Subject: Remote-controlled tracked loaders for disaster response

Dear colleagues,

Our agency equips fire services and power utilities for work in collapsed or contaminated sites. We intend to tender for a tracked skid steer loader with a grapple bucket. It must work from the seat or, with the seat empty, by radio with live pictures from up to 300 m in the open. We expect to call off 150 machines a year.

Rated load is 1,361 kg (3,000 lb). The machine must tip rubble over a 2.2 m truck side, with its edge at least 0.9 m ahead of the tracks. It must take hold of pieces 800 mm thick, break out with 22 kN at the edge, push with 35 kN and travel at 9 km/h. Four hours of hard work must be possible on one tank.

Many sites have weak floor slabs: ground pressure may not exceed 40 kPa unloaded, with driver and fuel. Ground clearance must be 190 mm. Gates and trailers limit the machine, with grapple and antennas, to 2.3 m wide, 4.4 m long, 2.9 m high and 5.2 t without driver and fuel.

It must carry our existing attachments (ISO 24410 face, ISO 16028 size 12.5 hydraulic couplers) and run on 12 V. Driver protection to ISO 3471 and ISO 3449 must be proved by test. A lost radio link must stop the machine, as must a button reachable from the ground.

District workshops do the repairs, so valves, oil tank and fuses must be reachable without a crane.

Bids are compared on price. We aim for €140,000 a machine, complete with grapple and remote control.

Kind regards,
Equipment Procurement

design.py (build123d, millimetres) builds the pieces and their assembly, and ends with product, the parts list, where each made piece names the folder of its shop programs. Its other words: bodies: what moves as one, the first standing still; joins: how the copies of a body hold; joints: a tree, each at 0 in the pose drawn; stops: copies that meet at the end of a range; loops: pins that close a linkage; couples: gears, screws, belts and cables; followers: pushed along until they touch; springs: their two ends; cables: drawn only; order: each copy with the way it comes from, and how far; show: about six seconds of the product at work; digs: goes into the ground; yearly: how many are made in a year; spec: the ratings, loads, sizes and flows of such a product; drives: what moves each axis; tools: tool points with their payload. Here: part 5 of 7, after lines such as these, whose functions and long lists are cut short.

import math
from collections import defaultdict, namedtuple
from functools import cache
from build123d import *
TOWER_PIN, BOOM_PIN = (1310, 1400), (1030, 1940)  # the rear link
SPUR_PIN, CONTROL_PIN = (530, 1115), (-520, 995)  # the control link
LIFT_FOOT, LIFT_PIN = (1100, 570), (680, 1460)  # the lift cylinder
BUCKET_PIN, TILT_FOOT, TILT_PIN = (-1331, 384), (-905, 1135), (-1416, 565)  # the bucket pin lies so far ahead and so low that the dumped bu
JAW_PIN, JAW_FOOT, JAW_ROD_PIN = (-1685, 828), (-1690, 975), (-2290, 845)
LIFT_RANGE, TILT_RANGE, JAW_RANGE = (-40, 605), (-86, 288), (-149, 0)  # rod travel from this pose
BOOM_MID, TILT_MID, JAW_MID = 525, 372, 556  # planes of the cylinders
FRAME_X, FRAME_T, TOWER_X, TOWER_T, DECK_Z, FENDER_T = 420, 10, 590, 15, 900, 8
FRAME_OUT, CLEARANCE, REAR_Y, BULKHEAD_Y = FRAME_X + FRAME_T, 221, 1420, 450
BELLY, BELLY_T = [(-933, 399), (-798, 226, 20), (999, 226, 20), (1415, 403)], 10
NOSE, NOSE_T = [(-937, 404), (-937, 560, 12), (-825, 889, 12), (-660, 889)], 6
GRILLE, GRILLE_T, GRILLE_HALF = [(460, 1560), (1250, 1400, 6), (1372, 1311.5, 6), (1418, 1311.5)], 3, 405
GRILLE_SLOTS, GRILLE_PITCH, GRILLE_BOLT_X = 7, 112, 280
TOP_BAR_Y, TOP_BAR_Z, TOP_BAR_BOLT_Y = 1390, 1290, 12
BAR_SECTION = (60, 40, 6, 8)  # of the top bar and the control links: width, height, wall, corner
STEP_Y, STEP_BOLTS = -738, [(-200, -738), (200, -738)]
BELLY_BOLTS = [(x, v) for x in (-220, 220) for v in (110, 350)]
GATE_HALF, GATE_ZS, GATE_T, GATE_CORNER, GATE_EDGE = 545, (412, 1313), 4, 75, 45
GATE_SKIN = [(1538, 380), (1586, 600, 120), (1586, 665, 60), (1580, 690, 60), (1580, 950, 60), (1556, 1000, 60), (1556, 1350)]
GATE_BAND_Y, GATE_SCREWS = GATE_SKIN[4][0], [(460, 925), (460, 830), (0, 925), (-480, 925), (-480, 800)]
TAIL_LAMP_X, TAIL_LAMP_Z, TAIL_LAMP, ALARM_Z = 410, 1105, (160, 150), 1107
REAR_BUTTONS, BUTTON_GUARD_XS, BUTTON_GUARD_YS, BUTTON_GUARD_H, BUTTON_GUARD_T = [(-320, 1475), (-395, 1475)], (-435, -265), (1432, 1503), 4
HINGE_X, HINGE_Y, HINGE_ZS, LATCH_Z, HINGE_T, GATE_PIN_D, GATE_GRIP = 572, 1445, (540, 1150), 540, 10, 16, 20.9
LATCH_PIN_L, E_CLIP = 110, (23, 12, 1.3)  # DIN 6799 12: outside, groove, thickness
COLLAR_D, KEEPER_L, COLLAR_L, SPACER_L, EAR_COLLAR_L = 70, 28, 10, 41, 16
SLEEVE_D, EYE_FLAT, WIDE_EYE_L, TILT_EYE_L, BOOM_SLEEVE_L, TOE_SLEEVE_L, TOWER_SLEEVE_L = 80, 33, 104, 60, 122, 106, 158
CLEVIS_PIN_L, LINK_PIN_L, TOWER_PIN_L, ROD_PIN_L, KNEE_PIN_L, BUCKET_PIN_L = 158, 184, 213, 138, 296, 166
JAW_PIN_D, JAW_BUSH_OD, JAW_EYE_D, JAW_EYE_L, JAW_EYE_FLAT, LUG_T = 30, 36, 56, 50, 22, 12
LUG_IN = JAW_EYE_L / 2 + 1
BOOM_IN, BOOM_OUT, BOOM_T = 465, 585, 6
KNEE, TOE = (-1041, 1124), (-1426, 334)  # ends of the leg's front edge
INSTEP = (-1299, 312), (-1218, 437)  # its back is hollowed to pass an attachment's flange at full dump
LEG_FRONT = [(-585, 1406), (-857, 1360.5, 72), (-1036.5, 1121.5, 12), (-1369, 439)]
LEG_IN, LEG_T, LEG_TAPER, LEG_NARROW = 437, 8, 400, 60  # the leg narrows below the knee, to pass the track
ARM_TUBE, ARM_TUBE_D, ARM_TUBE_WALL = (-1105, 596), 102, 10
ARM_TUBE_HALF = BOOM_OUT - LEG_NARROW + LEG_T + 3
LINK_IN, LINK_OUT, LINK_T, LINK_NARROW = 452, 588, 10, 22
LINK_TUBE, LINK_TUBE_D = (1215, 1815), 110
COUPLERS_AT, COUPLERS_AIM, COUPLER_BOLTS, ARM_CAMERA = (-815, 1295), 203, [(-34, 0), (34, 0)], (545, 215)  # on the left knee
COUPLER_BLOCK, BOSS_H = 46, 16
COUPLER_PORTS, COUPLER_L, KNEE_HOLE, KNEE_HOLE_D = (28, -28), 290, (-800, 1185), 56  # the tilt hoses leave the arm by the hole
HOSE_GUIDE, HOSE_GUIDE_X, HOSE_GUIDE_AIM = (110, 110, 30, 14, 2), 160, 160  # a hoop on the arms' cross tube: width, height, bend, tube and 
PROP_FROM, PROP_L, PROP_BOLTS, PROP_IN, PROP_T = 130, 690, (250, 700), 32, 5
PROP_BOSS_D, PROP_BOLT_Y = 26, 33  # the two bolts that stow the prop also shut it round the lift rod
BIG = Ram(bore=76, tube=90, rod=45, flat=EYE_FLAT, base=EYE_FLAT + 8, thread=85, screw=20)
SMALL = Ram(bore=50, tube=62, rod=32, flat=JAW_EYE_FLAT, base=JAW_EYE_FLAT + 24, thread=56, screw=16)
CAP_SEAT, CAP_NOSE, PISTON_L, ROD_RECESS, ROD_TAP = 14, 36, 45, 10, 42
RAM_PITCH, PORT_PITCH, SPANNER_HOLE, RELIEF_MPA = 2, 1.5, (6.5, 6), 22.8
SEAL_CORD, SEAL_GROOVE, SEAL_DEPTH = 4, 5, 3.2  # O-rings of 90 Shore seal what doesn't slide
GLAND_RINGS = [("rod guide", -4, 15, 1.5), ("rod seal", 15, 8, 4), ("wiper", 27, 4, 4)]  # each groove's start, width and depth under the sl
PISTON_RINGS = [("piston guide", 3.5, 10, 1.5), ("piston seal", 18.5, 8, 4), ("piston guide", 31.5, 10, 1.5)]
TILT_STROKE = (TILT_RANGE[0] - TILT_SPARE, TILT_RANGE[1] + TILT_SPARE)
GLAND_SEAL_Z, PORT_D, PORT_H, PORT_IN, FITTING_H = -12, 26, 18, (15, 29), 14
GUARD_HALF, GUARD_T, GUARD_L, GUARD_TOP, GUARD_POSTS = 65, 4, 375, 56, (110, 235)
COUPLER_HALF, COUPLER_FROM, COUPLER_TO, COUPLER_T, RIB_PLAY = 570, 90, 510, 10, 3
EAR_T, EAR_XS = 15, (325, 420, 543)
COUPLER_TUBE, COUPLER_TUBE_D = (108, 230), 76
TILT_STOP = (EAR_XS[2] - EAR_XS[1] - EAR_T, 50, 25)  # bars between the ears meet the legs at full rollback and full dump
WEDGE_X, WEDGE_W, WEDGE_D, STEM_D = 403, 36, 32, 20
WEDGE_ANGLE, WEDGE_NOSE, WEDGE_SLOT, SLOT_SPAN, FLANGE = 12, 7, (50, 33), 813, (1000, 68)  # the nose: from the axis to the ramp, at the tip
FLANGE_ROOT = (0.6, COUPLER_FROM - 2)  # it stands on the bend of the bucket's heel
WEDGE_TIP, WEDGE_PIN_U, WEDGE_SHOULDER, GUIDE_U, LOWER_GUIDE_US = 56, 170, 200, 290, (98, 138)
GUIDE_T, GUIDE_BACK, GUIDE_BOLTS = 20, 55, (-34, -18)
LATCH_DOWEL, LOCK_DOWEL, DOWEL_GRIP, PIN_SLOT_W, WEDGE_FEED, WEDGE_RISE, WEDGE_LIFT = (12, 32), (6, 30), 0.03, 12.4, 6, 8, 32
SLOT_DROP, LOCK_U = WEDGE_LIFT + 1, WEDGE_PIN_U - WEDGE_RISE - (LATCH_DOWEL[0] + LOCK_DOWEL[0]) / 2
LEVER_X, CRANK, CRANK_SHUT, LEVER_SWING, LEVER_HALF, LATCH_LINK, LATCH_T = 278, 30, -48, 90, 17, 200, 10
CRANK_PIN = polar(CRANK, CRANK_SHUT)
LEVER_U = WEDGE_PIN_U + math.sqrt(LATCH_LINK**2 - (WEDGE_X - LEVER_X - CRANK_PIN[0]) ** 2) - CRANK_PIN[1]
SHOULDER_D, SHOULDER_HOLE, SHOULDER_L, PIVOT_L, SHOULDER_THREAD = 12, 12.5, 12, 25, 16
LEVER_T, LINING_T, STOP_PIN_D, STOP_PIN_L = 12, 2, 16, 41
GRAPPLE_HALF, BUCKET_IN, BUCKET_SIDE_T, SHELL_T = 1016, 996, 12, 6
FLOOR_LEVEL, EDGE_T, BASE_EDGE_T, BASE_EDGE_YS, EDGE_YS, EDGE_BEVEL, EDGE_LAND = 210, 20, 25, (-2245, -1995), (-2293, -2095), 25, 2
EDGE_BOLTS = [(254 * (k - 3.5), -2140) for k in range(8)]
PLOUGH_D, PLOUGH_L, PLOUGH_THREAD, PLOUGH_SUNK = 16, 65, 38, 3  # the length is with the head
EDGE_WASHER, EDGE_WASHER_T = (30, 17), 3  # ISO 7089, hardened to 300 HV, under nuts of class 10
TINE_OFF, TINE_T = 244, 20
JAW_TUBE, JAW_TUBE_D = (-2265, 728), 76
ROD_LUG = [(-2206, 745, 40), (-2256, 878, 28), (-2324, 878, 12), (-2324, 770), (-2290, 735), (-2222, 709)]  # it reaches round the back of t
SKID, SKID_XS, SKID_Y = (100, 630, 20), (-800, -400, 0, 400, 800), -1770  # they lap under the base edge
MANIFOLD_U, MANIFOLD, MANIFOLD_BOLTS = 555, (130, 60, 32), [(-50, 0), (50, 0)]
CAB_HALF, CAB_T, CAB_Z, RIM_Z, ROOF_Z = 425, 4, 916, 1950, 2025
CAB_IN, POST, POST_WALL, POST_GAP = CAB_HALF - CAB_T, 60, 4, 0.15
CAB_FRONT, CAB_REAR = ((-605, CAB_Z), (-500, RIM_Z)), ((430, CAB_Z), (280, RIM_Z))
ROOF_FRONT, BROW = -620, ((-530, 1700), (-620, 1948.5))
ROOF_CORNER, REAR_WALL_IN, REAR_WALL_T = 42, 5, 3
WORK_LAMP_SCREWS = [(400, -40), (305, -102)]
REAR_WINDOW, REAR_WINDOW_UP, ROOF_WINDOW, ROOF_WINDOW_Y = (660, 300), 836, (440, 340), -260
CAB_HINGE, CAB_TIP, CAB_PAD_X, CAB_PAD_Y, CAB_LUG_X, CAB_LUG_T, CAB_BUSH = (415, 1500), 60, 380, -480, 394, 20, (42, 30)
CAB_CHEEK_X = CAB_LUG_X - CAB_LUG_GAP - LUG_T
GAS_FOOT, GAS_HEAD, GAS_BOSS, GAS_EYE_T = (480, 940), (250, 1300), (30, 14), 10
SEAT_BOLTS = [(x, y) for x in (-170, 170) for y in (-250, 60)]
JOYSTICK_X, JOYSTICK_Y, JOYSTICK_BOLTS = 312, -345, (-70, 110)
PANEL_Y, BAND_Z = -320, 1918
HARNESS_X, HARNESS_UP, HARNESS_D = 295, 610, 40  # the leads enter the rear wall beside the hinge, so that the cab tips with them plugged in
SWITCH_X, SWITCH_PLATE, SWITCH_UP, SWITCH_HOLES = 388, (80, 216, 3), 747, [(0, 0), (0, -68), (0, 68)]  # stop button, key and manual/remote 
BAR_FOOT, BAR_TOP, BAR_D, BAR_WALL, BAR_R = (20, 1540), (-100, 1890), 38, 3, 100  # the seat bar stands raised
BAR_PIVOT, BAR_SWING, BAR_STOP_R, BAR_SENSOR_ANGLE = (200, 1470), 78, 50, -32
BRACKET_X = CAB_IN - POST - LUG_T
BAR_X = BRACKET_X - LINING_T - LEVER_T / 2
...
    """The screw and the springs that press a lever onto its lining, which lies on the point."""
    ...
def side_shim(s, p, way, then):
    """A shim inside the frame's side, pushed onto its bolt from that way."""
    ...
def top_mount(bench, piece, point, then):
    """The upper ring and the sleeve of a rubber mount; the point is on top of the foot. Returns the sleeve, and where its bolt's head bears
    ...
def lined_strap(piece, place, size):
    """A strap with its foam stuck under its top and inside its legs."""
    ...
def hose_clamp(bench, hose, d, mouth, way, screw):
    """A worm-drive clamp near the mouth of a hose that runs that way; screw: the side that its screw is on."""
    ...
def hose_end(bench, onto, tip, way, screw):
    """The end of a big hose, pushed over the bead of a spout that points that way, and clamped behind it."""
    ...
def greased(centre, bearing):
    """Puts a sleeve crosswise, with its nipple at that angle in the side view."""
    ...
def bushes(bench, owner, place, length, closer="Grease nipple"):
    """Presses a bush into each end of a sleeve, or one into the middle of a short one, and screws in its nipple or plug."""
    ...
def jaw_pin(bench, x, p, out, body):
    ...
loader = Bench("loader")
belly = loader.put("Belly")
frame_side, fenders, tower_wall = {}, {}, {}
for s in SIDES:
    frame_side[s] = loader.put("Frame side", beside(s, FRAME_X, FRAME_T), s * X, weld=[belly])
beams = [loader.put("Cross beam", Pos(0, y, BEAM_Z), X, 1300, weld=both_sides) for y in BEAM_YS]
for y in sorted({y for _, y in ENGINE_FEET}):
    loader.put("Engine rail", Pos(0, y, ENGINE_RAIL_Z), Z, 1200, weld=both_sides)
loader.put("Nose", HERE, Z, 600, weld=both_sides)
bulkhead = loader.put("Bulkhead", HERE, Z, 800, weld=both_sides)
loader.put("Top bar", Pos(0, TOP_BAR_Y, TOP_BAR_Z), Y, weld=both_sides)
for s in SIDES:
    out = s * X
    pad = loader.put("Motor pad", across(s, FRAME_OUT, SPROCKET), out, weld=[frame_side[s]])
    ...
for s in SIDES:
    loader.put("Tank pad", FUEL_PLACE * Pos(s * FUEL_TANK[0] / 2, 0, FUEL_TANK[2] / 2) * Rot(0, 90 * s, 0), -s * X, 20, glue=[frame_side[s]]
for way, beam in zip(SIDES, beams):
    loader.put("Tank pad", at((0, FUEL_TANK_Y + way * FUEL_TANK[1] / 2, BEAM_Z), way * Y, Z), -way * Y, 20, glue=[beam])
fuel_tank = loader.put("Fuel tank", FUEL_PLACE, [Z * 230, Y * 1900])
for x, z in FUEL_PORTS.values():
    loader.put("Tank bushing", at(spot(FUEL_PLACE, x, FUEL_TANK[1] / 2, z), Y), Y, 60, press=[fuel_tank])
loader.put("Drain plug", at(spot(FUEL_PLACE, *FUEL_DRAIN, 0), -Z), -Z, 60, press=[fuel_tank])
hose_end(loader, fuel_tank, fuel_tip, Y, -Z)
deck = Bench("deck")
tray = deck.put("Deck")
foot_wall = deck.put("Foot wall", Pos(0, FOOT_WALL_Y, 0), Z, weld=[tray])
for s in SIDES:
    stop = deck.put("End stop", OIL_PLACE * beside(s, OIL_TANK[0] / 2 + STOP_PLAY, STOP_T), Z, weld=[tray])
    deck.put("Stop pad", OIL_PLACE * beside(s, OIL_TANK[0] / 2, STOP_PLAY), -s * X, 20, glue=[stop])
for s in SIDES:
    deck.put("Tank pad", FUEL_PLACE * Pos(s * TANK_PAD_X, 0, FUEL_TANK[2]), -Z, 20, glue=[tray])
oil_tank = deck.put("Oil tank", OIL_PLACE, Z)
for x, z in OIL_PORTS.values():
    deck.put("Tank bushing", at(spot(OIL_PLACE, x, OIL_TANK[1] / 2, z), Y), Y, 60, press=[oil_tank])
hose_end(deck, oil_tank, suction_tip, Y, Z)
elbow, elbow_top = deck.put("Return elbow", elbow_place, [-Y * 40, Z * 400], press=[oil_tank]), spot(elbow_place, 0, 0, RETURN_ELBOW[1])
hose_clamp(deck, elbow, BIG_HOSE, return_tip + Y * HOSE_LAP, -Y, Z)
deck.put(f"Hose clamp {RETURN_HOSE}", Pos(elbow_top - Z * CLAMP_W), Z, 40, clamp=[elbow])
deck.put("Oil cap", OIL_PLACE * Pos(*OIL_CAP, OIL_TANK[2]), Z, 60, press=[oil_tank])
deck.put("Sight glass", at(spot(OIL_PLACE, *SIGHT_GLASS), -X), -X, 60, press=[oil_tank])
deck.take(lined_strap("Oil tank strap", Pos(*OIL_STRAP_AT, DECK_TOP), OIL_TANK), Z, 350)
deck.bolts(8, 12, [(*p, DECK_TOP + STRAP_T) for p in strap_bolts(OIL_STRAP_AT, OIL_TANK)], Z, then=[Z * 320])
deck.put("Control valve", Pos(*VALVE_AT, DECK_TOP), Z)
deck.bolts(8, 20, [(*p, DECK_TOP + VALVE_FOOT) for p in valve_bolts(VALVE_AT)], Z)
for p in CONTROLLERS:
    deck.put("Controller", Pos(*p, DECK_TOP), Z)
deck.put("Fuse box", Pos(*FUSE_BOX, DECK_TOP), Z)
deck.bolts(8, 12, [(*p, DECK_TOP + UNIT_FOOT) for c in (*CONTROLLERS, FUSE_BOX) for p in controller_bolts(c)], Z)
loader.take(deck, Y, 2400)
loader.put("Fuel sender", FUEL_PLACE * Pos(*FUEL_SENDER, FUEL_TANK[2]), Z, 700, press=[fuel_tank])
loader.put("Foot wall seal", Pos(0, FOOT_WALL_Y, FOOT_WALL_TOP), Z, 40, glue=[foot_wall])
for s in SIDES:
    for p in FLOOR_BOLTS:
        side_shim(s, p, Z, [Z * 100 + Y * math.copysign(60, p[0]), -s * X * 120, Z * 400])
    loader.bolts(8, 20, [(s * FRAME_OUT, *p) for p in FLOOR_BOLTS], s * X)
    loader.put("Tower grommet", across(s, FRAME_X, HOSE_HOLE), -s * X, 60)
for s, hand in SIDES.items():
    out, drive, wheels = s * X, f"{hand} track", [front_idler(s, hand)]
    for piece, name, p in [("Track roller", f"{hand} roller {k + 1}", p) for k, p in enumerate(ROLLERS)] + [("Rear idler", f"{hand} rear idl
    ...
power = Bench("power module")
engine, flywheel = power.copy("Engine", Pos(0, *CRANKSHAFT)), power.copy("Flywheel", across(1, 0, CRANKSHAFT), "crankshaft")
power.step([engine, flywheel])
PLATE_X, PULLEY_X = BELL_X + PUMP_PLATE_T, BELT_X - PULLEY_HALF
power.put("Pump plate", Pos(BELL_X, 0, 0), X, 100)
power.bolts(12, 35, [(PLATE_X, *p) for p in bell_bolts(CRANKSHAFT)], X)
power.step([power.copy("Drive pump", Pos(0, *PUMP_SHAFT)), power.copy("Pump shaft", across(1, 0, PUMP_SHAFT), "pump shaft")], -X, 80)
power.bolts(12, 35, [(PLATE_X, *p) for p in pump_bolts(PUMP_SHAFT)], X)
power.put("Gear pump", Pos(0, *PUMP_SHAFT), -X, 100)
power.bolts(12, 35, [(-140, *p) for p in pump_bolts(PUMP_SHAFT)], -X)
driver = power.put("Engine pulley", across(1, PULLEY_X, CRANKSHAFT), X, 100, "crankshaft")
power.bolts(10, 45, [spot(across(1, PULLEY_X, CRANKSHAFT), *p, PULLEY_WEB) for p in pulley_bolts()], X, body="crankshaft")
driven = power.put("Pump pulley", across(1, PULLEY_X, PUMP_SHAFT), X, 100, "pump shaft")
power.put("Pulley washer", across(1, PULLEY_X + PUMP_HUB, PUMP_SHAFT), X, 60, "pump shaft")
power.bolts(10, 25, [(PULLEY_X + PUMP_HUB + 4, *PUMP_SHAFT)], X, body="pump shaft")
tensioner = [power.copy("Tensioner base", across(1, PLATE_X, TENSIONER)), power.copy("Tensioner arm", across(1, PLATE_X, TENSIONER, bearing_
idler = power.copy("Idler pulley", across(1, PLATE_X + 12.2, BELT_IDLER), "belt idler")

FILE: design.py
power.step([*tensioner, idler], X, 100)
power.bolts(16, 75, [(PLATE_X + 60, *TENSIONER)], X)
hinge("belt tensioner", "frame", "belt tensioner", (BELT_X, *TENSIONER), range=list(TENSIONER_SWING), holds_by=tensioner)
belt = power.put("Drive belt", Pos(BELT_X, 0, 0), in_place="wound")
for p in GUARD_STUDS:
    power.put("Guard stud", across(1, PLATE_X, p), X, 100)
for name, on, p in (("crankshaft", "frame", CRANKSHAFT), ("pump shaft", "frame", PUMP_SHAFT), ("belt idler", "belt tensioner", BELT_IDLER)):
    hinge(name, on, name, (BELT_X, *p))
COUPLES += [{"follows": name, "drive": "crankshaft", "between": [other, driver], "belt": belt} for name, other in (("pump shaft", driven), ("belt idler", idler))]
DRIVES.append({"joint": "crankshaft", "by": [engine, flywheel], "rated": 240, "peak": 300, "speed": 14400})
turbo_mouth, *_, cleaner_mouth = intake_path()
intake_hose = power.put("Intake hose", HERE, [X * 40, Z * 200], press=[engine])
hose_clamp(power, intake_hose, AIR_HOSE, turbo_mouth, X, Z)
MOUNT_Z = ENGINE_RAIL_Z + ENGINE_RAIL_T
loader.step([loader.copy("Engine mount", Pos(*p, MOUNT_Z)) for p in ENGINE_FEET], Z, 1200)
loader.take(power, [Z * 100, Y * 28, Z * 1200])
for feet, way in ((ENGINE_FEET[::2], [Z * 400, -Y * 50, Z * 700]), (ENGINE_FEET[1::2], [Y * 400])):
    for p in feet:
        _, head = top_mount(loader, "Engine mount sleeve", (*p, MOUNT_Z + MOUNT_H + FOOT_T), way)
        loader.bolts(12, 80, [head], Z, then=way)
loader.put("Belt guard", HERE, Y, 1000)
loader.bolts(8, 16, [(GUARD_X + 2, *p) for p in GUARD_STUDS], X, then=[X * 60])
shelf, SHELF_TOP = Bench("battery shelf"), MOUNT_Z + SHELF_T
BATTERY_PLACE, tray = Pos(*BATTERY_AT, SHELF_TOP), shelf.put("Battery shelf", Pos(0, 0, MOUNT_Z))
for s in SIDES:
    stop = shelf.put("End stop", BATTERY_PLACE * Rot(0, 0, 90) * beside(s, BATTERY[1] / 2 + STOP_PLAY, STOP_T), Z, weld=[tray])
    shelf.put("Stop pad", BATTERY_PLACE * Rot(0, 0, 90) * beside(s, BATTERY[1] / 2, STOP_PLAY), -s * Y, 20, glue=[stop])
loader.take(shelf, Y, 400)
loader.bolts(10, 25, [(x, ENGINE_FEET[-1][1], SHELF_TOP) for x in SHELF_BOLT_XS], Z, then=[Z * 40, Y * 400])
battery = loader.put("Battery", BATTERY_PLACE, [Z * 70, Y * 300])
loader.take(lined_strap("Battery strap", BATTERY_PLACE * Rot(0, 0, 90), BATTERY_ACROSS), [Z * 260, Y * 300])
loader.bolts(8, 12, [(*p, SHELF_TOP + STRAP_T) for p in battery_strap_bolts()], Z, then=[Y * 200])
loader.put("Terminal fuse", BATTERY_PLACE * Pos(*BATTERY_POSTS[1], BATTERY[2] + 1), Z, 60, clamp=[battery])
on_wall = {}
for piece, s, points in (("Air cleaner", 1, AIR_CLEANER_BOLTS), ("Oil filter", -1, FILTER_BOLTS), ("Fuel filler", -1, FILLER_BOLTS)):
    on_wall[piece] = loader.put(piece, across(-s, -FRAME_X, ((points[0][0] + points[1][0]) / 2, points[0][1])), Y, 400)
    loader.bolts(10, 20, [(s * FRAME_OUT, *p) for p in points], s * X)
hose_clamp(loader, intake_hose, AIR_HOSE, cleaner_mouth, -Y, Z)
filler_tip = spot(PLACES["Fuel filler"][0], *FILLER_SPOUT)
hose_end(loader, on_wall["Fuel filler"], filler_tip, -Z, Y)
exhaust = Bench("exhaust")
muffler = exhaust.put("Muffler")
exhaust.put("Heat shield", HERE, -Y, 300)
exhaust.bolts(6, 12, [(*p, SHIELD_Z - SHIELD_T) for p in SHIELD_BOLTS], -Z)
loader.take(exhaust, [Z * 30, -Y * 50, Z * 500])
loader.bolts(10, 25, [(*p, MUFFLER_FOOT + 6) for p in MUFFLER_BOLTS], Z)
pipe = loader.put("Exhaust pipe", HERE, [-Y * 30, Z * 600])
for point, way, screw, other in (((TURBO_ENDS[0], *TURBO), X, Z, engine), ((PIPE_X, *MUFFLER_INLET), (0, *polar(1, PIPE_RISE)), X, muffler)):
    loader.put("Exhaust clamp", at(point, way, screw), in_place="opened", clamp=[pipe, other])

cooling = Bench("cooling pack")
shroud = cooling.put("Fan shroud")
cooling.put("Fan ring", Pos(0, FAN_Y, FAN_Z), Z, 150, weld=[shroud])
fan_motor, fan = cooling.copy("Fan motor", Pos(0, FAN_Y, FAN_Z)), cooling.copy("Fan", Pos(0, FAN_Y, FAN_Z), "fan")
cooling.step([fan_motor, fan], Z, 200)
cooling.bolts(8, 16, [(*p, FAN_Z - SHROUD_T) for p in fan_bolts((0, FAN_Y))], -Z)
hinge("fan", "frame", "fan", (0, FAN_Y, FAN_Z + 40), Z)
DRIVES.append({"joint": "fan", "by": [fan_motor, fan], "rated": 12, "peak": 15, "speed": 15000})
loader.take(cooling, [Y * 25, Z * 500])
cooler = Bench("coolers")
cooler.put("Radiator", Pos(0, 0, RADIATOR_Z))
cooler.put("Oil cooler", Pos(0, 0, RADIATOR_Z + RADIATOR_T), Z, 60)
cooler.bolts(8, 20, [(*p, RADIATOR_Z + RADIATOR_T + 6) for p in cooler_bolts()], Z)
loader.take(cooler, [Z * 10, Y * 25, Z * 400])
for s in SIDES:
    for p in RADIATOR_BOLTS:
        side_shim(s, p, Z, [Z * 300])
    loader.bolts(10, 35, [(s * FRAME_OUT, *p) for p in RADIATOR_BOLTS], s * X)
loader.put("Air baffle", HERE, [Z * 115, Y * 70, Z * 400])
loader.bolts(6, 12, [(*p, RADIATOR_Z + RADIATOR_T + BAFFLE_T) for p in BAFFLE_BOLTS], Z, then=[Z * 40, Y * 30, Z * 300])
snorkel = loader.put("Snorkel", Pos(*SNORKEL, SNORKEL_FOOT), Z, 450, press=[on_wall["Air cleaner"]])
hose_clamp(loader, snorkel, AIR_HOSE, (*SNORKEL, SNORKEL_FOOT), Z, -X)
loader.put("Grille", HERE, Z)
loader.bolts(6, 10, [grille_plane(GRILLE_T / 2).from_local_coords((s * GRILLE_BOLT_X, 36)) for s in SIDES], grille_plane(0).z_dir)
loader.bolts(6, 10, [(s * GRILLE_BOLT_X, TOP_BAR_Y + TOP_BAR_BOLT_Y, TOP_BAR_Z + 20 + GRILLE_T) for s in SIDES], Z)
under = slope(BELLY[2], BELLY[3], -BELLY_T / 2)
loader.put("Belly cover", under.location, -under.z_dir, 60)
loader.bolts(10, 16, [under.from_local_coords((*p, -6)) for p in BELLY_BOLTS], -under.z_dir)
loader.put("Step", Pos(0, 0, NOSE[3][1] + NOSE_T / 2), Z, 60)
loader.bolts(6, 12, [(*p, NOSE[3][1] + NOSE_T / 2 + 6) for p in STEP_BOLTS], Z)

# ---------------------------------------------------------------- cab
# With its two front bolts out, the cab tips back on gas springs, and lays open the oil tank, the valve and the fuses
cab = Bench("cab", "cab")
floor = cab.put("Cab floor", Pos(0, 0, CAB_Z))
brow = slope(*BROW, -CAB_T / 2).location * Pos(0, span(*BROW), 0)
posts, cab_sides, cab_lugs, bar_stops, rear_plane, front_plane = {}, [], {}, {}, slope(*CAB_REAR, REAR_WALL_IN), slope(*CAB_FRONT)
for s in SIDES:
    for piece, line, inward in (("Front post", CAB_FRONT, 1), ("Rear post", CAB_REAR, -1)):
        lean = bearing_of(*line) - 90
        foot = (s * (CAB_IN - POST / 2), line[0][0] + inward * POST / 2 / math.cos(math.radians(lean)), CAB_Z)
        posts[s, inward] = cab.put(piece, Pos(foot) * Rot(lean, 0, 0), Z, 100, weld=[floor])
rear_posts, (bar_w, bar_h, *_) = [posts[s, -1] for s in SIDES], BAR_SECTION
headers = [cab.put("Front header", Pos(0, CAB_FRONT[1][0] + bar_w / 2, RIM_Z + bar_h / 2), Z, 100, weld=[posts[s, 1] for s in SIDES]),
           cab.put("Rear header", Pos(0, CAB_REAR[1][0] - CAB_T - bar_h / 2, RIM_Z - 10) * Rot(90, 0, 0), Z, 100, weld=rear_posts)]
roof_rails = [cab.put("Roof rail", Pos(s * (CAB_IN - bar_w / 2), sum(ROOF_RAIL_YS) / 2, RIM_Z + bar_h / 2) * Rot(0, 0, 90), Z, 100, weld=[headers[0], posts[s, -1]]) for s in SIDES]
cab.put("Cab rear wall", rear_plane.location, Y, 100, weld=[*rear_posts, headers[1]])
switch_place = at(front_plane.from_local_coords((-SWITCH_X - SWITCH_PLATE[2], SWITCH_UP, -POST - SWITCH_PLATE[0] / 2)), X, -front_plane.z_dir)
cab.put("Switch plate", switch_place, Y, 60, weld=[posts[-1, 1]])
for s in SIDES:
    cab_sides.append(cab.put("Cab side", beside(s, CAB_IN, CAB_T), s * X, 100, weld=[floor, posts[s, 1], posts[s, -1]]))
    cab.put("Brow plate", brow * Rot(0, 90 - 90 * s, 0), -Y, 100, weld=cab_sides[-1:])
    cab.put("Gas spring boss", across(s, CAB_HALF, GAS_HEAD), s * X, 30, weld=cab_sides[-1:])
    bracket = cab.put("Seat bar bracket", beside(s, BRACKET_X, LUG_T), -s * X, 60, weld=[posts[s, -1]])
    bar_stops[s] = cab.put("Stop pin", across(s, BAR_X - LEVER_T / 2 - 2, BAR_STOP), -s * X, 60, weld=[bracket])
    cab_lugs[s] = cab.put("Cab hinge lug", beside(s, CAB_LUG_X, CAB_LUG_T), Y, 60, weld=[posts[s, -1]])
    cab.put("Grab handle", at(front_plane.from_local_coords((s * (CAB_IN - POST / 2), HANDLE_UP)), X, front_plane.y_dir), front_plane.z_dir, 100, weld=[posts[s, 1]])
roof = cab.put("Cab roof", HERE, Z, 100, weld=[*cab_sides, *headers, *roof_rails])
for s in SIDES:
    bush = [cab.copy("Cab bush", across(s, CAB_LUG_X, CAB_HINGE)), cab.copy("Cab bush sleeve", across(s, CAB_LUG_X, CAB_HINGE), "frame")]
    cab.step(bush, s * X, 40)
    JOINS.append([bush[0], cab_lugs[s], "press"])
glazing = [cab.copy(piece, rear_plane.location * Pos(0, REAR_WINDOW_UP, REAR_WALL_T / 2)) for piece in ("Window seal", "Rear window")]
cab.step(glazing, -rear_plane.z_dir, 60)
cab.put("Roof window", Pos(0, ROOF_WINDOW_Y, ROOF_Z), Z, 60, glue=[roof])
for s, hand in SIDES.items():
    cab.put(f"{hand.capitalize()} work lamp", brow, [-heading(brow) * 8, -s * X * 255, -Z * 200, -Y * 500])
    cab.bolts(5, 12, [spot(brow, s * x, y, CAB_T / 2) for x, y in WORK_LAMP_SCREWS], heading(brow), "Cap screw")
    cab.put("Instrument panel", across(-s, -CAB_IN, (PANEL_Y, BAND_Z)), [-s * X * 200, -Z * 300, -Y * 700])
    cab.bolts(6, 12, [(s * CAB_HALF, *p) for p in panel_bolts()], s * X, "Cap screw")
# The seat bar swings down over the driver's lap; raised, or with the seat empty, it locks the joysticks out
bar = Bench("seat bar", "seat bar")
bar_tube = bar.put("Seat bar", slope(BAR_FOOT, BAR_TOP).location * Pos(-BAR_X, 0, 0))
bar_arms = {s: bar.put("Seat bar arm", Pos(s * BAR_X, 0, 0), -slope(BAR_FOOT, BAR_TOP).y_dir, 60, weld=[bar_tube]) for s in SIDES}
cab.take(bar, [-Y * 100, -Z * 250, -Y * 900])
for s in SIDES:
    lining = cab.put("Friction washer", across(-s, -BRACKET_X, BAR_PIVOT), -Z, 150)
    friction_pivot(cab, Vector(s * BRACKET_X, *BAR_PIVOT), -s * X)
cab.put("Seat bar sensor", across(1, BRACKET_X + LUG_T, BAR_SENSOR), [X * 20, -Z * 100, -X * 200])
hinge("seat bar", "cab", "seat bar", (0, *BAR_PIVOT), range=[0, BAR_SWING], holds_by=[lining, bar_arms[1]])
STOPS += [{"joint": "seat bar", "at": limit, "between": [bar_arms[1], bar_stops[1]]} for limit in (0, BAR_SWING)]
for piece, p in zip(("Stop button", "Key switch", "Mode switch"), SWITCH_HOLES):
    cab.put(piece, switch_place * Pos(*p, SWITCH_PLATE[2]), X, 100)
cab.nuts(8, [spot(switch_place, *p, 0) for p in SWITCH_HOLES], -X, then=[Y * 70, X * 200])
for s in SIDES:
    cab.put("Joystick", Pos(s * JOYSTICK_X, JOYSTICK_Y, CAB_Z), [-s * X * 200, -Y * 700])
    cab.bolts(8, 16, [(s * JOYSTICK_X, JOYSTICK_Y + y, CAB_Z - CAB_T) for y in JOYSTICK_BOLTS], -Z)
cab.put("Seat", Pos(0, 0, CAB_Z), -Y, 1000)
cab.bolts(8, 20, [(*p, CAB_Z - CAB_T) for p in SEAT_BOLTS], -Z)
cab.step([cab.copy("Cab grommet", rear_plane.location * Pos(s * HARNESS_X, HARNESS_UP, 0)) for s in SIDES], -rear_plane.z_dir, 30)
isolators, cab_bolt_heads = {}, {}
for s in SIDES:
    mount, cab_bolt_heads[s] = top_mount(cab, "Cab mount sleeve", (s * CAB_PAD_X, CAB_PAD_Y, CAB_Z), [-Y * 10, -s * X * 200, -Y * 600])
    isolators[s] = cab.put("Cab isolator", Pos(s * CAB_PAD_X, CAB_PAD_Y, DECK_Z), -Z, 30, press=[mount])
loader.take(cab, [Z * 20, -Y * 70, Z * 900])
CAB_BOLTS_OUT = {f"{hand} cab bolt": 360 * 36 for hand in SIDES.values()}
for (s, hand), (bolt_body, undone) in zip(SIDES.items(), CAB_BOLTS_OUT.items()):
    loader.bolts(16, 75, [(s * FRAME_OUT, *CAB_HINGE)], s * X)
    loader.nuts(16, [(s * CAB_CHEEK_X, *CAB_HINGE)], -s * X, then=[Z * 600])
    loader.bolts(12, 60, [cab_bolt_heads[s]], Z, body=bolt_body, then=[-Y * 10, -s * X * 200, -Y * 600])
    JOINTS.append({"name": bolt_body, "type": "screw", "on": "frame", "moves": bolt_body, "at": [s * CAB_PAD_X, CAB_PAD_Y, CAB_Z], "axis": [0, 0, 1], "pitch": M[12].pitch, "range": [0, undone], "comes_out": True})
    x, name = s * (CAB_HALF + GAS_BOSS[1]), f"{hand} gas spring"
    head, foot = (Vector(x + s * SHOULDER_L / 2, *p) for p in (GAS_HEAD, GAS_FOOT))
    gas_spring = [loader.copy(f"Gas spring {part}", at(head, foot - head), f"{name} {part}") for part in ("tube", "rod")]
    loader.step(gas_spring, s * X, 40)
    for p, body in ((GAS_HEAD, "cab"), (GAS_FOOT, "frame")):
        loader.put("Shoulder screw", at((x, *p), s * X), s * X, 40, body)
    hinge(f"{name} head", "cab", f"{name} tube", head)
    slide(name, f"{name} tube", f"{name} rod", head, (foot - head).normalized(), (0, round(GAS_STROKE, 2)))
    loop(f"{name} rod", "frame", foot)
hinge("cab", "frame", "cab", (0, *CAB_HINGE), -X, range=[0, CAB_TIP], after=CAB_BOLTS_OUT, holds_by=gas_spring)
STOPS += [{"joint": "cab", "at": 0, "between": [isolators[1], fenders[1]]}, {"joint": "cab", "at": CAB_TIP, "between": gas_spring}]


# ---------------------------------------------------------------- cylinders
RAMS = {}  # each cylinder's place, its ports along it, and how far they stand out

def cylinder(name, on, size, ram, eye, x, foot, head, travel, turn=0, stopped=None):
    """A double-acting cylinder between two pins; turn: of its ports about its axis; stopped: its range, if stops outside it end that. Returns its bench and its place."""
    kind, way = name.split()[1].capitalize(), Vector(0, head[0] - foot[0], head[1] - foot[1]).normalized()
    place, end, start = at((x, *foot), way) * Rot(0, 0, turn), barrel_end(ram, travel), rod_start(ram, travel)
    side, case, rod_body = heading(place, Y), Bench(f"{name} barrel", f"{name} barrel"), f"{name} rod"

    def fit_eye(bench, p, flat, onto):
        owner = bench.put(eye, at((x, *p), X, flat), -flat, 60, weld=[onto])
        if ram is SMALL:
            bench.put("Jaw bush", at((x, *p), X), X, 60, press=[owner])
        else:
            bushes(bench, owner, at((x, *p), X, flat), WIDE_EYE_L if eye == "Wide eye" else TILT_EYE_L, "Screw plug" if p == TILT_FOOT else "Grease nipple")

    def seal(bench, bore, z):
        bench.put(f"O-ring {bore}x{SEAL_CORD}", place * Pos(0, 0, z), in_place="opened")

    def sliding_rings(bench, rings, z):
        for ring, start, *_ in rings:
            bench.put(f"{size} {ring}", place * Pos(0, 0, z + start), in_place="opened")

    tube_copy = case.put(f"{kind} barrel", place)
    cap = case.put(f"{size} cap", place * Pos(0, 0, ram.base), -way, 60, weld=[tube_copy])
    case.put(f"{size} head ring", place * Pos(0, 0, end), way, 60, weld=[tube_copy])
    for z, fitting in zip(ports(ram, travel), ("Restrictor fitting" if ram is SMALL else "Hose fitting", "Hose fitting")):
        case.put("Port boss", at(spot(place, 0, ram.tube / 2, z), side), side, 30, weld=[tube_copy])
        case.put(fitting, at(spot(place, 0, ram.tube / 2 + PORT_H, z), side), side, 30)
    for z in GUARD_POSTS if ram is SMALL else ():
        case.put("Guard post", at(spot(place, 0, -ram.tube / 2, z), -side), -side, 30, weld=[tube_copy])
    fit_eye(case, foot, way, cap)

    rod = Bench(rod_body, rod_body)
    bar_copy = rod.put(f"{kind} rod", place)
    fit_eye(rod, head, -way, bar_copy)
    head_end = Bench(f"{name} gland", case.body)
    gland = head_end.put(f"{size} gland", place * Pos(0, 0, end))
    sliding_rings(head_end, GLAND_RINGS, end)
    seal(head_end, ram.bore - 7, end + GLAND_SEAL_Z)
    rod.take(head_end, -way, round(end - start + 60))
    low = start + ROD_RECESS - PISTON_L
    plunger = Bench(f"{name} piston", rod_body)
    piston = plunger.put(f"{size} piston", place * Pos(0, 0, low))
    seal(plunger, ram.rod - 1, start + ROD_RECESS / 2)
    rod.take(plunger, -way, 60)
    rod.bolts(ram.screw, 50, [spot(place, 0, 0, low + 21)], -way, "Cap screw")
    sliding_rings(rod, PISTON_RINGS, low)
    case.take(rod, way, round(end - low + 60))
    hinge(f"{name} foot", on, case.body, (x, *foot))
    slide(name, case.body, rod_body, spot(place, 0, 0, end), way, stopped or travel)
    if not stopped:
        STOPS.extend({"joint": name, "at": limit, "between": [piston, other]} for limit, other in zip(travel, (cap, gland)))
    RAMS[name] = place, ports(ram, travel), ram.tube / 2 + PORT_H + FITTING_H
    force = math.pi / 4 * (ram.bore**2 - ram.rod**2 * (kind == "Tilt")) * RELIEF_MPA  # the tilt cylinders carry the load by pulling
    DRIVES.append({"joint": name, "by": [tube_copy, bar_copy], "rated": round(0.9 * force, -3), "peak": round(force, -3), "speed": 140})
    return case, place


# ---------------------------------------------------------------- arms and links
arms = Bench("arms", "arm")
arm_tube = arms.put("Arm tube", at((0, *ARM_TUBE), X))
arm_sleeves, legs = [], {}
for s, hand in SIDES.items():
    out, arm, Hand = s * X, Bench(f"{hand} arm", "arm"), hand.capitalize()
    inner = arm.put("Boom plate", beside(s, BOOM_IN, BOOM_T))
    strips = [arm.put(f"Boom {strip}", Pos(s * BOOM_MID, 0, 0), out, 150, weld=[inner]) for strip in ("top", "bottom", "back")]
    outer = arm.put("Boom plate", beside(s, BOOM_OUT - BOOM_T, BOOM_T), out, 60, weld=strips)
    place = greased((s * BOOM_MID, *BOOM_PIN), -20)
    arm_sleeves.append((arm.put("Arm sleeve", place, out, 150, weld=[inner, outer]), place, BOOM_SLEEVE_L))
    for p in (LIFT_PIN, SPUR_PIN):
        keeper(arm, s, BOOM_OUT, p, [outer])
        arm.put("Pin collar", across(s, BOOM_IN - COLLAR_L / 2, p), -out, 60, weld=[inner])
    packer = arm.put("Knee packer", beside(s, LEG_IN + LEG_T, BOOM_IN - LEG_IN - LEG_T), -out, 60, weld=[inner])
    legs[s] = leg_in = arm.put("Leg inner plate", beside(s, LEG_IN, LEG_T), -out, 60, weld=[packer])
    front = arm.put(f"{Hand} leg front", HERE, Z - Y, 100, weld=[leg_in])
    back = arm.put(f"{Hand} leg back", HERE, Y - Z, 100, weld=[leg_in])
    leg_out = arm.put(f"{Hand} leg plate", HERE, out, 100, weld=[outer, front, back])
    place = greased((s * (EAR_XS[1] + EAR_T + EAR_XS[2]) / 2, *BUCKET_PIN), -100)
    arm_sleeves.append((arm.put("Toe sleeve", place, out, 150, weld=[leg_in, leg_out]), place, TOE_SLEEVE_L))
    knee_tube = arm.put("Knee tube", across(s, (BOOM_OUT + LEG_T + EAR_XS[1]) / 2, TILT_FOOT), out, 220, weld=[leg_in, leg_out])
    arm.put("Ear collar", across(s, EAR_XS[1] - EAR_COLLAR_L / 2, TILT_FOOT), -out, 40, weld=[knee_tube])
    keeper(arm, s, BOOM_OUT + LEG_T, TILT_FOOT, [knee_tube])
    hood = arm.put("Knee hood", across(s, EAR_XS[0] + EAR_T, TILT_FOOT, bearing_of(TILT_FOOT, TILT_PIN)), -out, 60, weld=[leg_in, knee_tube])
    arm.put("Knee ear", across(s, EAR_XS[0], TILT_FOOT, bearing_of(TILT_FOOT, TILT_PIN)), -out, 60, weld=[hood])
    arms.take(arm, out, 200)
    JOINS += [[arm_tube, plate, "weld"] for plate in (leg_in, leg_out)]
    arms.put("Arm tube cap", across(s, ARM_TUBE_HALF, ARM_TUBE), out, 30, weld=[arm_tube])
hoop = slope(ARM_TUBE, polar(1, HOSE_GUIDE_AIM, ARM_TUBE)).location * Pos(HOSE_GUIDE_X, ARM_TUBE_D / 2, 0)
arms.put("Hose guide", hoop, heading(hoop, Y), 60, weld=[arm_tube])
knee = slope(LEG_FRONT[2], LEG_FRONT[1], BOOM_T / 2)
arms.put("Camera boss", knee.location * Pos(*ARM_CAMERA), knee.z_dir, 40, weld=["Left leg front-1"])
for owner, place, length in arm_sleeves:
    bushes(arms, owner, place, length)
for s in SIDES:
    arms.put("Knee grommet", across(s, LEG_IN, KNEE_HOLE), -s * X, 40)
arms.put("Camera", knee.location * Pos(*ARM_CAMERA, BOSS_H) * Rot(0, 0, -20), knee.z_dir, 40)
aux = at((LEG_IN, *COUPLERS_AT), -X, Vector(0, *polar(1, COUPLERS_AIM)))
aux_block = Bench("coupler block", "arm")
aux_block.put("Auxiliary couplers", aux)
for y in COUPLER_PORTS:
    aux_block.put("Auxiliary fitting", at(spot(aux, 0, y, 0), X), X, 30)
arms.take(aux_block, -X, 80)
arms.bolts(8, 55, [spot(aux, *p, COUPLER_BLOCK) for p in COUPLER_BOLTS], -X)

link = Bench("rear link", "rear link")
link_tube = link.put("Link tube", at((0, *LINK_TUBE), X))
link_sleeves = []
for s, hand in SIDES.items():
    out, Hand = s * X, hand.capitalize()
    inner = link.put("Link inner plate", beside(s, LINK_IN, LINK_T), out, 100, weld=[link_tube])
    back = link.put(f"{Hand} link back", HERE, out, 150, weld=[inner])
    outer = link.put(f"{Hand} link plate", HERE, out, 100, weld=[back])
    place = greased((s * (FRAME_OUT + TOWER_X) / 2, *TOWER_PIN), -10)
    link_sleeves.append((link.put("Tower sleeve", place, out, 200, weld=[inner, outer]), place))
    keeper(link, s, LINK_OUT + LINK_T, BOOM_PIN, [outer])
    link.put("Pin collar", across(s, LINK_IN - COLLAR_L / 2, BOOM_PIN), -out, 60, weld=[inner])
for owner, place in link_sleeves:
    bushes(link, owner, place, TOWER_SLEEVE_L)
hinge("rear link", "frame", "rear link", (0, *TOWER_PIN))
hinge("arm", "rear link", "arm", (0, *BOOM_PIN))

for s, hand in SIDES.items():
    x, name = s * BOOM_MID, f"{hand} control link"
    way = Vector(0, SPUR_PIN[0] - CONTROL_PIN[0], SPUR_PIN[1] - CONTROL_PIN[1]).normalized()
    control, place = Bench(name, name), at((x, *CONTROL_PIN), way)
    bar_copy = control.put("Control link", place)
    eyes = [(control.put("Wide eye", at((x, *p), X, flat), -flat, 60, weld=[bar_copy]), p, flat) for p, flat in ((CONTROL_PIN, way), (SPUR_PIN, -way))]
    for owner, p, flat in eyes:
        bushes(control, owner, at((x, *p), X, flat), WIDE_EYE_L)
    if s < 0:  # the prop that holds the raised arms for service is stowed here
        top = heading(place, -Y)
        for z in PROP_BOLTS:
            control.put("Prop boss", at(spot(place, 0, PROP_BOLT_Y, z), X), -top, 40, weld=[bar_copy])
        control.put("Arm prop", place, top, 100)
        control.bolts(12, 90, [spot(place, -PROP_IN - PROP_T, PROP_BOLT_Y, z) for z in PROP_BOLTS], -X)
        control.nuts(12, [spot(place, PROP_IN + PROP_T, PROP_BOLT_Y, z) for z in PROP_BOLTS], X)
    loader.take(control, Z, 1200)
    pin(loader, "Clevis pin", s, TOWER_X, CONTROL_PIN, CLEVIS_PIN_L, "frame")
    hinge(name, "frame", name, (x, *CONTROL_PIN))
    loop(name, "arm", (x, *SPUR_PIN))
    case, _ = cylinder(f"{hand} lift", "frame", "Large", BIG, "Wide eye", x, LIFT_FOOT, LIFT_PIN, LIFT_RANGE)
    loader.take(case, Z, 1100)
    pin(loader, "Tower pin", s, TOWER_X + TOWER_T, LIFT_FOOT, TOWER_PIN_L, "frame")
    loop(f"{hand} lift rod", "arm", (x, *LIFT_PIN))
loader.take(arms, Z, 1800)
for s in SIDES:
    for p in (SPUR_PIN, LIFT_PIN):
        pin(loader, "Clevis pin", s, BOOM_OUT, p, CLEVIS_PIN_L, "arm")
loader.take(link, Z + Y * 0.3, 800)
for s in SIDES:
    pin(loader, "Tower pin", s, TOWER_X + TOWER_T, TOWER_PIN, TOWER_PIN_L, "frame")
    pin(loader, "Link pin", s, LINK_OUT + LINK_T, BOOM_PIN, LINK_PIN_L, "rear link")

# ---------------------------------------------------------------- coupler
coupler = Bench("coupler", "coupler")
face = coupler.put("Coupler face", BACK)
inner_ears, lever_stops = [], {}
for s, hand in SIDES.items():
    coupler.put("Lever boss", at(spot(BACK, s * LEVER_X, COUPLER_T, LEVER_U), BEHIND), BEHIND, 40, weld=[face])
    off = LEVER_HALF + STOP_PIN_D / 2
    lever_stops[s] = [coupler.put("Stop pin", at(spot(BACK, s * (LEVER_X + x), COUPLER_T, LEVER_U + u), BEHIND), BEHIND, 40, weld=[face]) for x, u in ((-65, -off), (off, 65))]
    ears = [coupler.put(f"Coupler {which} ear", BACK * beside(s, x, EAR_T), BEHIND, 200, weld=[face]) for which, x in zip(("inner", "middle", "outer"), EAR_XS)]
    for u in LOWER_GUIDE_US:
        coupler.put("Lower wedge guide", BACK * Pos(s * WEDGE_X, 0, u) * Rot(0, 90 - 90 * s, 0), BEHIND, 200, weld=[face, ears[1]])
    coupler.put("Ear collar", across(s, EAR_XS[1] - EAR_COLLAR_L / 2, TILT_PIN), BEHIND, 120, weld=ears[1:2])
    keeper(coupler, s, EAR_XS[0], TILT_PIN, ears[:1], -1)
    keeper(coupler, s, EAR_XS[2] + EAR_T, BUCKET_PIN, ears[2:])
    for limit, edge, along in zip(TILT_RANGE, ((TOE, KNEE), INSTEP[::-1]), (225, 59)):  # each stop lies flat on an edge of the leg
        turned_back = Pos(0, *BUCKET_PIN) * Rot(-tilt_angle(limit), 0, 0) * Pos(0, *BUCKET_PIN).inverse()
        stop = coupler.put("Tilt stop", turned_back * slope(*edge).location * Pos(s * (EAR_XS[2] - TILT_STOP[0] / 2), along, 0), BEHIND, 200, weld=ears[1:])
        STOPS.append({"joint": f"{hand} tilt", "at": limit, "between": [stop, legs[s]]})
    inner_ears.append(ears[0])
coupler.put("Coupler tube", at(spot(BACK, 0, *COUPLER_TUBE), X), BEHIND, 150, weld=inner_ears)

# ---------------------------------------------------------------- grapple
grapple = Bench("grapple", "coupler")
shell = grapple.put("Bucket shell")
top_tube = grapple.put("Bucket tube", at((0, *TOP_TUBE), X), UP_BACK, 100, weld=[shell])
base_edge = grapple.put("Base edge", Pos(0, 0, FLOOR_LEVEL), -Y, 100, weld=[shell])
for s in SIDES:
    grapple.put("Bucket side", beside(s, BUCKET_IN, BUCKET_SIDE_T), s * X, 100, weld=[shell, base_edge, top_tube])
    lip = grapple.put("Bucket lip", BACK * Pos(s * (COUPLER_HALF + RIB_PLAY - 120), 0, 0), BEHIND, 100, weld=[shell, top_tube])
    grapple.put("Bucket rib", BACK * beside(s, COUPLER_HALF + RIB_PLAY, LUG_T), BEHIND, 100, weld=[shell, top_tube, lip])
    for off in (-TINE_OFF, 0, TINE_OFF):
        lug, lug_way = ("Jaw hinge lug", Z - Y) if off else ("Ram lug", UP_BACK)
        for way in (-1, 1):
            grapple.put(lug, Pos(s * JAW_MID + off + way * (LUG_IN + LUG_T / 2), 0, 0), lug_way, 100, weld=[top_tube])
wedge_flange = grapple.put("Wedge flange", BACK * Pos(0, *FLANGE_ROOT) * Rot(-WEDGE_ANGLE, 0, 0), BEHIND, 100, weld=[shell])
manifold = at(spot(BACK, 0, 0, MANIFOLD_U), BEHIND)
grapple.put("Hose manifold", manifold, BEHIND, 60)
grapple.bolts(6, 40, [spot(manifold, *p, MANIFOLD[2]) for p in MANIFOLD_BOLTS], BEHIND)
for x in SKID_XS:
    grapple.put("Skid", Pos(x, SKID_Y, FLOOR_LEVEL), -Z, 50, weld=[shell, base_edge])
grapple.put("Cutting edge", Pos(0, 0, FLOOR_LEVEL - EDGE_T), -Z, 50)
grapple.bolts(PLOUGH_D, PLOUGH_L, [(*p, FLOOR_LEVEL - EDGE_T + PLOUGH_SUNK) for p in EDGE_BOLTS], -Z, "Plough bolt")
grapple.step([grapple.copy("Edge washer", Pos(*p, FLOOR_LEVEL + BASE_EDGE_T)) for p in EDGE_BOLTS], Z, 40)
grapple.nuts(PLOUGH_D, [(*p, FLOOR_LEVEL + BASE_EDGE_T + EDGE_WASHER_T) for p in EDGE_BOLTS], Z)
for s, hand in SIDES.items():
    mid, name = s * JAW_MID, f"{hand} tines"
    jaw = Bench(name, name)
    jaw_tube = jaw.put("Jaw tube", at((mid, *JAW_TUBE), X))
    tine_sleeves = []
    for way, word in SIDES.items():
        tine = jaw.put("Tine", Pos(mid + way * TINE_OFF, 0, 0), way * X, 60, weld=[jaw_tube])
        jaw.put(f"{word.capitalize()} gusset", Pos(mid + way * (TINE_OFF - TINE_T / 2), 0, 0), -Y - Z * 2, 100, weld=[tine, jaw_tube])
        tine_sleeves.append(jaw.put("Tine sleeve", at((mid + way * TINE_OFF, *JAW_PIN), X), way * X, 60, weld=[tine]))
    lugs = [jaw.put("Rod lug", Pos(mid + way * (LUG_IN + LUG_T / 2), 0, 0), Vector(0, *polar(1, 65)), 100, weld=[jaw_tube]) for way in SIDES]
    jaw.put("Rod shield", Pos(mid, ROD_LUG[3][0], 820), -Y, 40, weld=lugs)
    for way, owner in zip(SIDES, tine_sleeves):
        jaw.put("Jaw bush", at((mid + way * TINE_OFF, *JAW_PIN), X), way * X, 60, press=[owner])
    grapple.take(jaw, Z, 300)
    for way in SIDES:
        jaw_pin(grapple, mid + way * TINE_OFF, JAW_PIN, way * X, "coupler")
    case, place = cylinder(f"{hand} jaw", "coupler", "Small", SMALL, "Jaw eye", mid, JAW_FOOT, JAW_ROD_PIN, JAW_RANGE, turn=180)
    grapple.take(case, Z, 200)
    jaw_pin(grapple, mid, JAW_FOOT, -X, "coupler")
    jaw_pin(grapple, mid, JAW_ROD_PIN, -X, name)
    guard = Bench(f"{hand} ram guard", case.body)
    channel = guard.put("Ram guard", place)
    guard.put("Guard end", place * Pos(0, 0, GUARD_L), heading(place), 30, weld=[channel])
    grapple.take(guard, heading(place, -Y), 150)
    grapple.bolts(8, 16, [spot(place, 0, -GUARD_TOP - GUARD_T, z) for z in GUARD_POSTS], heading(place, -Y), body=case.body)
    hinge(name, "coupler", name, (mid, *JAW_PIN))
    loop(f"{hand} jaw rod", name, (mid, *JAW_ROD_PIN))
# The lip hooks over the coupler's top edge, and the heel swings in
hook = {"at": xyz(spot(BACK, 0, COUPLER_T, COUPLER_TO)), "axis": [-1, 0, 0], "angle": 14}
coupler.take(grapple, UP_BACK - BEHIND * 0.4, 600, turn=hook)

# ---------------------------------------------------------------- latches and tilt cylinders
for s, hand in SIDES.items():
    wedge_body, lever_body, link_body = (f"{hand} {word}" for word in ("wedge", "lever", "latch link"))
    x, boss = s * WEDGE_X, spot(BACK, s * LEVER_X, LINK_W - LEVER_T - LINING_T, LEVER_U)
    latch = Bench(f"{hand} latch", "coupler")
    wedge = latch.put("Wedge", BACK * Pos(x, WEDGE_W, 0), body=wedge_body)
    latch.put("Lock dowel", at(spot(BACK, x - LOCK_DOWEL[1] / 2, WEDGE_W, LOCK_U), X), X, 40, wedge_body, press=[wedge])
    spring = latch.put("Wedge spring", BACK * Pos(x, WEDGE_W, WEDGE_SHOULDER), UP_BACK, 160)
    latch.put("Upper wedge guide", BACK * Pos(x, 0, GUIDE_U + GUIDE_T / 2) * Rot(0, 90 - 90 * s, 0), UP_BACK, 80)
    coupler.take(latch, [UP_BACK * (LOWER_GUIDE_US[1] + 11 - WEDGE_TIP), -s * X * 18, BEHIND * 200])
    coupler.bolts(8, 55, [spot(BACK, x + s * dx, GUIDE_BACK, GUIDE_U + GUIDE_T / 2) for dx in GUIDE_BOLTS], BEHIND, "Cap screw")
    lining = coupler.put("Friction washer", at(boss, BEHIND), BEHIND, 20)
    lever = coupler.put("Latch lever", at(boss + BEHIND * (LINING_T + LEVER_T / 2), -s * BEHIND, s * X), [BEHIND * 14, -s * X * 60, BEHIND * 200], body=lever_body)
    low, high = spot(BACK, x, LINK_W, WEDGE_PIN_U), spot(BACK, s * (LEVER_X + CRANK_PIN[0]), LINK_W, LEVER_U + CRANK_PIN[1])
    along = (high - low).normalized()
    latch_link = coupler.put("Latch link", at(low + BEHIND * SHOULDER_L / 2, s * BEHIND, along.cross(s * BEHIND)), [along * 280, BEHIND * 200], body=link_body)
    coupler.put("Shoulder screw", at(high, BEHIND), BEHIND, 200, lever_body)
    dowel = coupler.put("Latch dowel", at(low + BEHIND * (SHOULDER_L + LATCH_T) / 2, -BEHIND), BEHIND, 200, link_body, press=[latch_link])
    friction_pivot(coupler, boss, BEHIND)
    hinge(lever_body, "coupler", lever_body, boss, s * BEHIND, range=[0, LEVER_SWING], holds_by=[lining, lever])
    hinge(link_body, lever_body, link_body, high, BEHIND)
    slide(wedge_body, "coupler", wedge_body, spot(BACK, x, WEDGE_W, WEDGE_SHOULDER), UP_BACK, (0, WEDGE_LIFT))
    loop(wedge_body, link_body, low - BEHIND * 10, BEHIND, type="slot", along=xyz(UP_BACK))
    FOLLOWERS.append({"joint": wedge_body, "between": [wedge, dowel], "toward": -1})
    STOPS.append({"joint": wedge_body, "at": 0, "between": [wedge, wedge_flange]})
    SPRINGS.append({"copy": spring, "from": [wedge_body, xyz(spot(BACK, x, WEDGE_W, WEDGE_SHOULDER))], "to": ["coupler", xyz(spot(BACK, x, WEDGE_W, GUIDE_U))]})
    STOPS += [{"joint": lever_body, "at": limit, "between": [lever, stop]} for limit, stop in zip((0, LEVER_SWING), lever_stops[s])]
for s, hand in SIDES.items():
    case, place = cylinder(f"{hand} tilt", "arm", "Large", BIG, "Tilt eye", s * TILT_MID, TILT_FOOT, TILT_PIN, TILT_STROKE, turn=180 - 60 * s, stopped=TILT_RANGE)
    loader.take(case, [heading(place) * 110, -s * X * 120, heading(place).cross(X) * 400])
    pin(loader, "Knee pin", s, BOOM_OUT + LEG_T, TILT_FOOT, KNEE_PIN_L, "arm")
    loader.put("Grease nipple", at((s * (BOOM_OUT + LEG_T + KEEPER_L - KNEE_PIN_L), *TILT_FOOT), -s * X), -s * X, 20, "arm")
    loop(f"{hand} tilt rod", "coupler", (s * TILT_MID, *TILT_PIN))
loader.take(coupler, -BEHIND, 400)
for s in SIDES:
    pin(loader, "Bucket pin", s, EAR_XS[2] + EAR_T, BUCKET_PIN, BUCKET_PIN_L, "coupler")
    pin(loader, "Tilt rod pin", s, EAR_XS[0], TILT_PIN, ROD_PIN_L, "coupler", -1)
hinge("coupler", "arm", "coupler", (0, *BUCKET_PIN))

# ---------------------------------------------------------------- tailgate
gate = Bench("tailgate", "tailgate")
skin, GATE_FACE = gate.put("Tailgate"), GATE_SKIN[-1][0]
gate_lugs = [gate.put("Gate hinge lug", Pos(s * HINGE_X, HINGE_Y, z + HINGE_T / 2 + 0.2) * Rot(0, 90 + 90 * s, 0), s * X, 60, weld=[skin]) for s, z in ((-1, HINGE_ZS[0]), (-1, HINGE_ZS[1]), (1, LATCH_Z))]
gate.put("Button guard", Pos(0, 0, GATE_ZS[1]), Z, 60, weld=[skin])
for s in SIDES:
    place = at((s * TAIL_LAMP_X, GATE_FACE, TAIL_LAMP_Z), Y, -X)
    lamp = gate.put("Tail lamp", place, Y, 100)
    gate.bolts(4, 12, [spot(place, *p, 8) for p in tail_lamp_screws()], Y, "Cap screw")
    for piece, x in (("Red lens", -s * 32), ("Clear lens", s * 32)):
        gate.put(piece, place * Pos(x, 0, 2), Y, 30, glue=[lamp])
gate.put("Reversing alarm", at((0, GATE_FACE - GATE_T, ALARM_Z), Y, -X), -Y, 150)
gate.bolts(6, 12, [(x, GATE_FACE, ALARM_Z - 62) for x in (-35, 35)] + [(x, GATE_BAND_Y, z) for x, z in GATE_SCREWS], Y, "Cap screw")
for piece, p in zip(("Stop button", "Arming button"), REAR_BUTTONS):
    gate.put(piece, Pos(*p, GATE_ZS[1]), Z, 70)
gate.nuts(8, [(*p, GATE_ZS[1] - GATE_T) for p in REAR_BUTTONS], -Z, then=[-Y * 100])
loader.take(gate, Y, 300)
for z in HINGE_ZS:
    loader.put("Gate pin", Pos(-HINGE_X, HINGE_Y, z + HINGE_T + 0.2), Z, 60)
    loader.put("E-clip", Pos(-HINGE_X, HINGE_Y, z + HINGE_T + 0.2 - GATE_GRIP - E_CLIP[2] - 0.02), -X, 30)
loader.put("Latch pin", Pos(HINGE_X, HINGE_Y, LATCH_Z + HINGE_T + 0.2), Z, LATCH_PIN_L + 10, "latch pin")
slide("latch pin", "frame", "latch pin", (HINGE_X, HINGE_Y, LATCH_Z), Z, (0, LATCH_PIN_L + 10), loose=True)
hinge("tailgate", "frame", "tailgate", (-HINGE_X, HINGE_Y, HINGE_ZS[0]), Z, range=[0, 90])
STOPS += [{"joint": "tailgate", "at": 0, "between": [skin, tower_wall[1]]}, {"joint": "tailgate", "at": 90, "between": [gate_lugs[0], tower_wall[-1]]}]

# ---------------------------------------------------------------- remote-control kit
box, BOX_PLACE = Bench("kit electronics", "cab"), Pos(*BOX_AT, RACK_Z)
box.put("Kit housing", BOX_PLACE)
board_screws = inside_box(BOARD_AT, BOARD_HOLES)
box.step([box.copy("Board spacer", BOX_PLACE * Pos(*p, BOX_FLOOR)) for p in board_screws], Z, 100)
box.put("Interface board", BOX_PLACE * Pos(*BOARD_AT, BOX_FLOOR + SPACER_H), Z, 100)
box.bolts(3, 16, [spot(BOX_PLACE, *p, BOX_FLOOR + SPACER_H + BOARD_T) for p in board_screws], Z, "Cap screw")
box.put("Radio computer", BOX_PLACE * Pos(*COMPUTER_AT, BOX_FLOOR), Z, 100)
box.bolts(4, 10, [spot(BOX_PLACE, *p, BOX_FLOOR + 4) for p in inside_box(COMPUTER_AT, COMPUTER_SCREWS)], Z, "Cap screw")
for way, glands in ((-1, FRONT_GLANDS), (1, REAR_GLANDS)):
    box.step([box.copy("Cable gland", at(spot(BOX_PLACE, x, way * BOX[1] / 2, GLAND_Z), way * Y)) for x in glands], way * Y, 30)
box.put("Vent plug", at(spot(BOX_PLACE, BOX_VENT[0], BOX[1] / 2, BOX_VENT[1]), Y), Y, 30)
box.put("Lid gasket", BOX_PLACE * Pos(0, 0, BOX[2]), Z, 30)
lid, LID_PLACE = Bench("kit lid", "cab"), BOX_PLACE * Pos(0, 0, LID_Z)
lid.put("Kit lid", LID_PLACE)
for piece, p in (("Amber beacon", BEACON), ("White lamp", WHITE_LAMP), ("Green lamp", GREEN_LAMP)):
    lid.put("Lamp gasket", LID_PLACE * Pos(*p, LID_T), Z, 30)
    lid.put(piece, LID_PLACE * Pos(*p, LID_T + GASKET_SET), Z, 30)
lid.nuts(8, [spot(LID_PLACE, *p, 0) for p in (BEACON, WHITE_LAMP, GREEN_LAMP)], -Z)
box.take(lid, Z, 50)
box.bolts(4, 12, [spot(LID_PLACE, *p, LID_T) for p in LID_SCREWS], Z, "Cap screw")
kit = Bench("kit", "cab")
kit.put("Roof rack")
kit.take(box, Z, 50)
kit.bolts(6, 12, [(*p, RACK_Z - RACK_T) for p in box_bolts(BOX_AT)], -Z, "Cap screw")
for piece, p in (("Mast antenna", MAST), *(("Whip antenna", p) for p in WHIPS), ("GPS antenna", GPS_ANTENNA)):
    kit.put(piece, Pos(*p, RACK_Z), Z, 50)
for p, turn in CAMERAS:
    kit.put("Camera", Pos(*p, RACK_Z) * Rot(0, 0, turn), Z, 200)
pan = [kit.copy("Pan base", Pos(*PAN_CAMERA, RACK_Z)), kit.copy("Pan yoke", Pos(*PAN_CAMERA, RACK_Z), "camera pan"), kit.copy("Camera head", Pos(*PAN_CAMERA, RACK_Z + TILT_Z), "camera tilt")]
kit.step(pan, Z, 50)
kit.nuts(8, [(*p, RACK_Z - RACK_T) for p in rack_fixings()], -Z)
hinge("camera pan", "cab", "camera pan", (*PAN_CAMERA, RACK_Z + PAN_Z), Z, range=[-170, 170])
hinge("camera tilt", "camera pan", "camera tilt", (*PAN_CAMERA, RACK_Z + TILT_Z), range=[-45, 45])
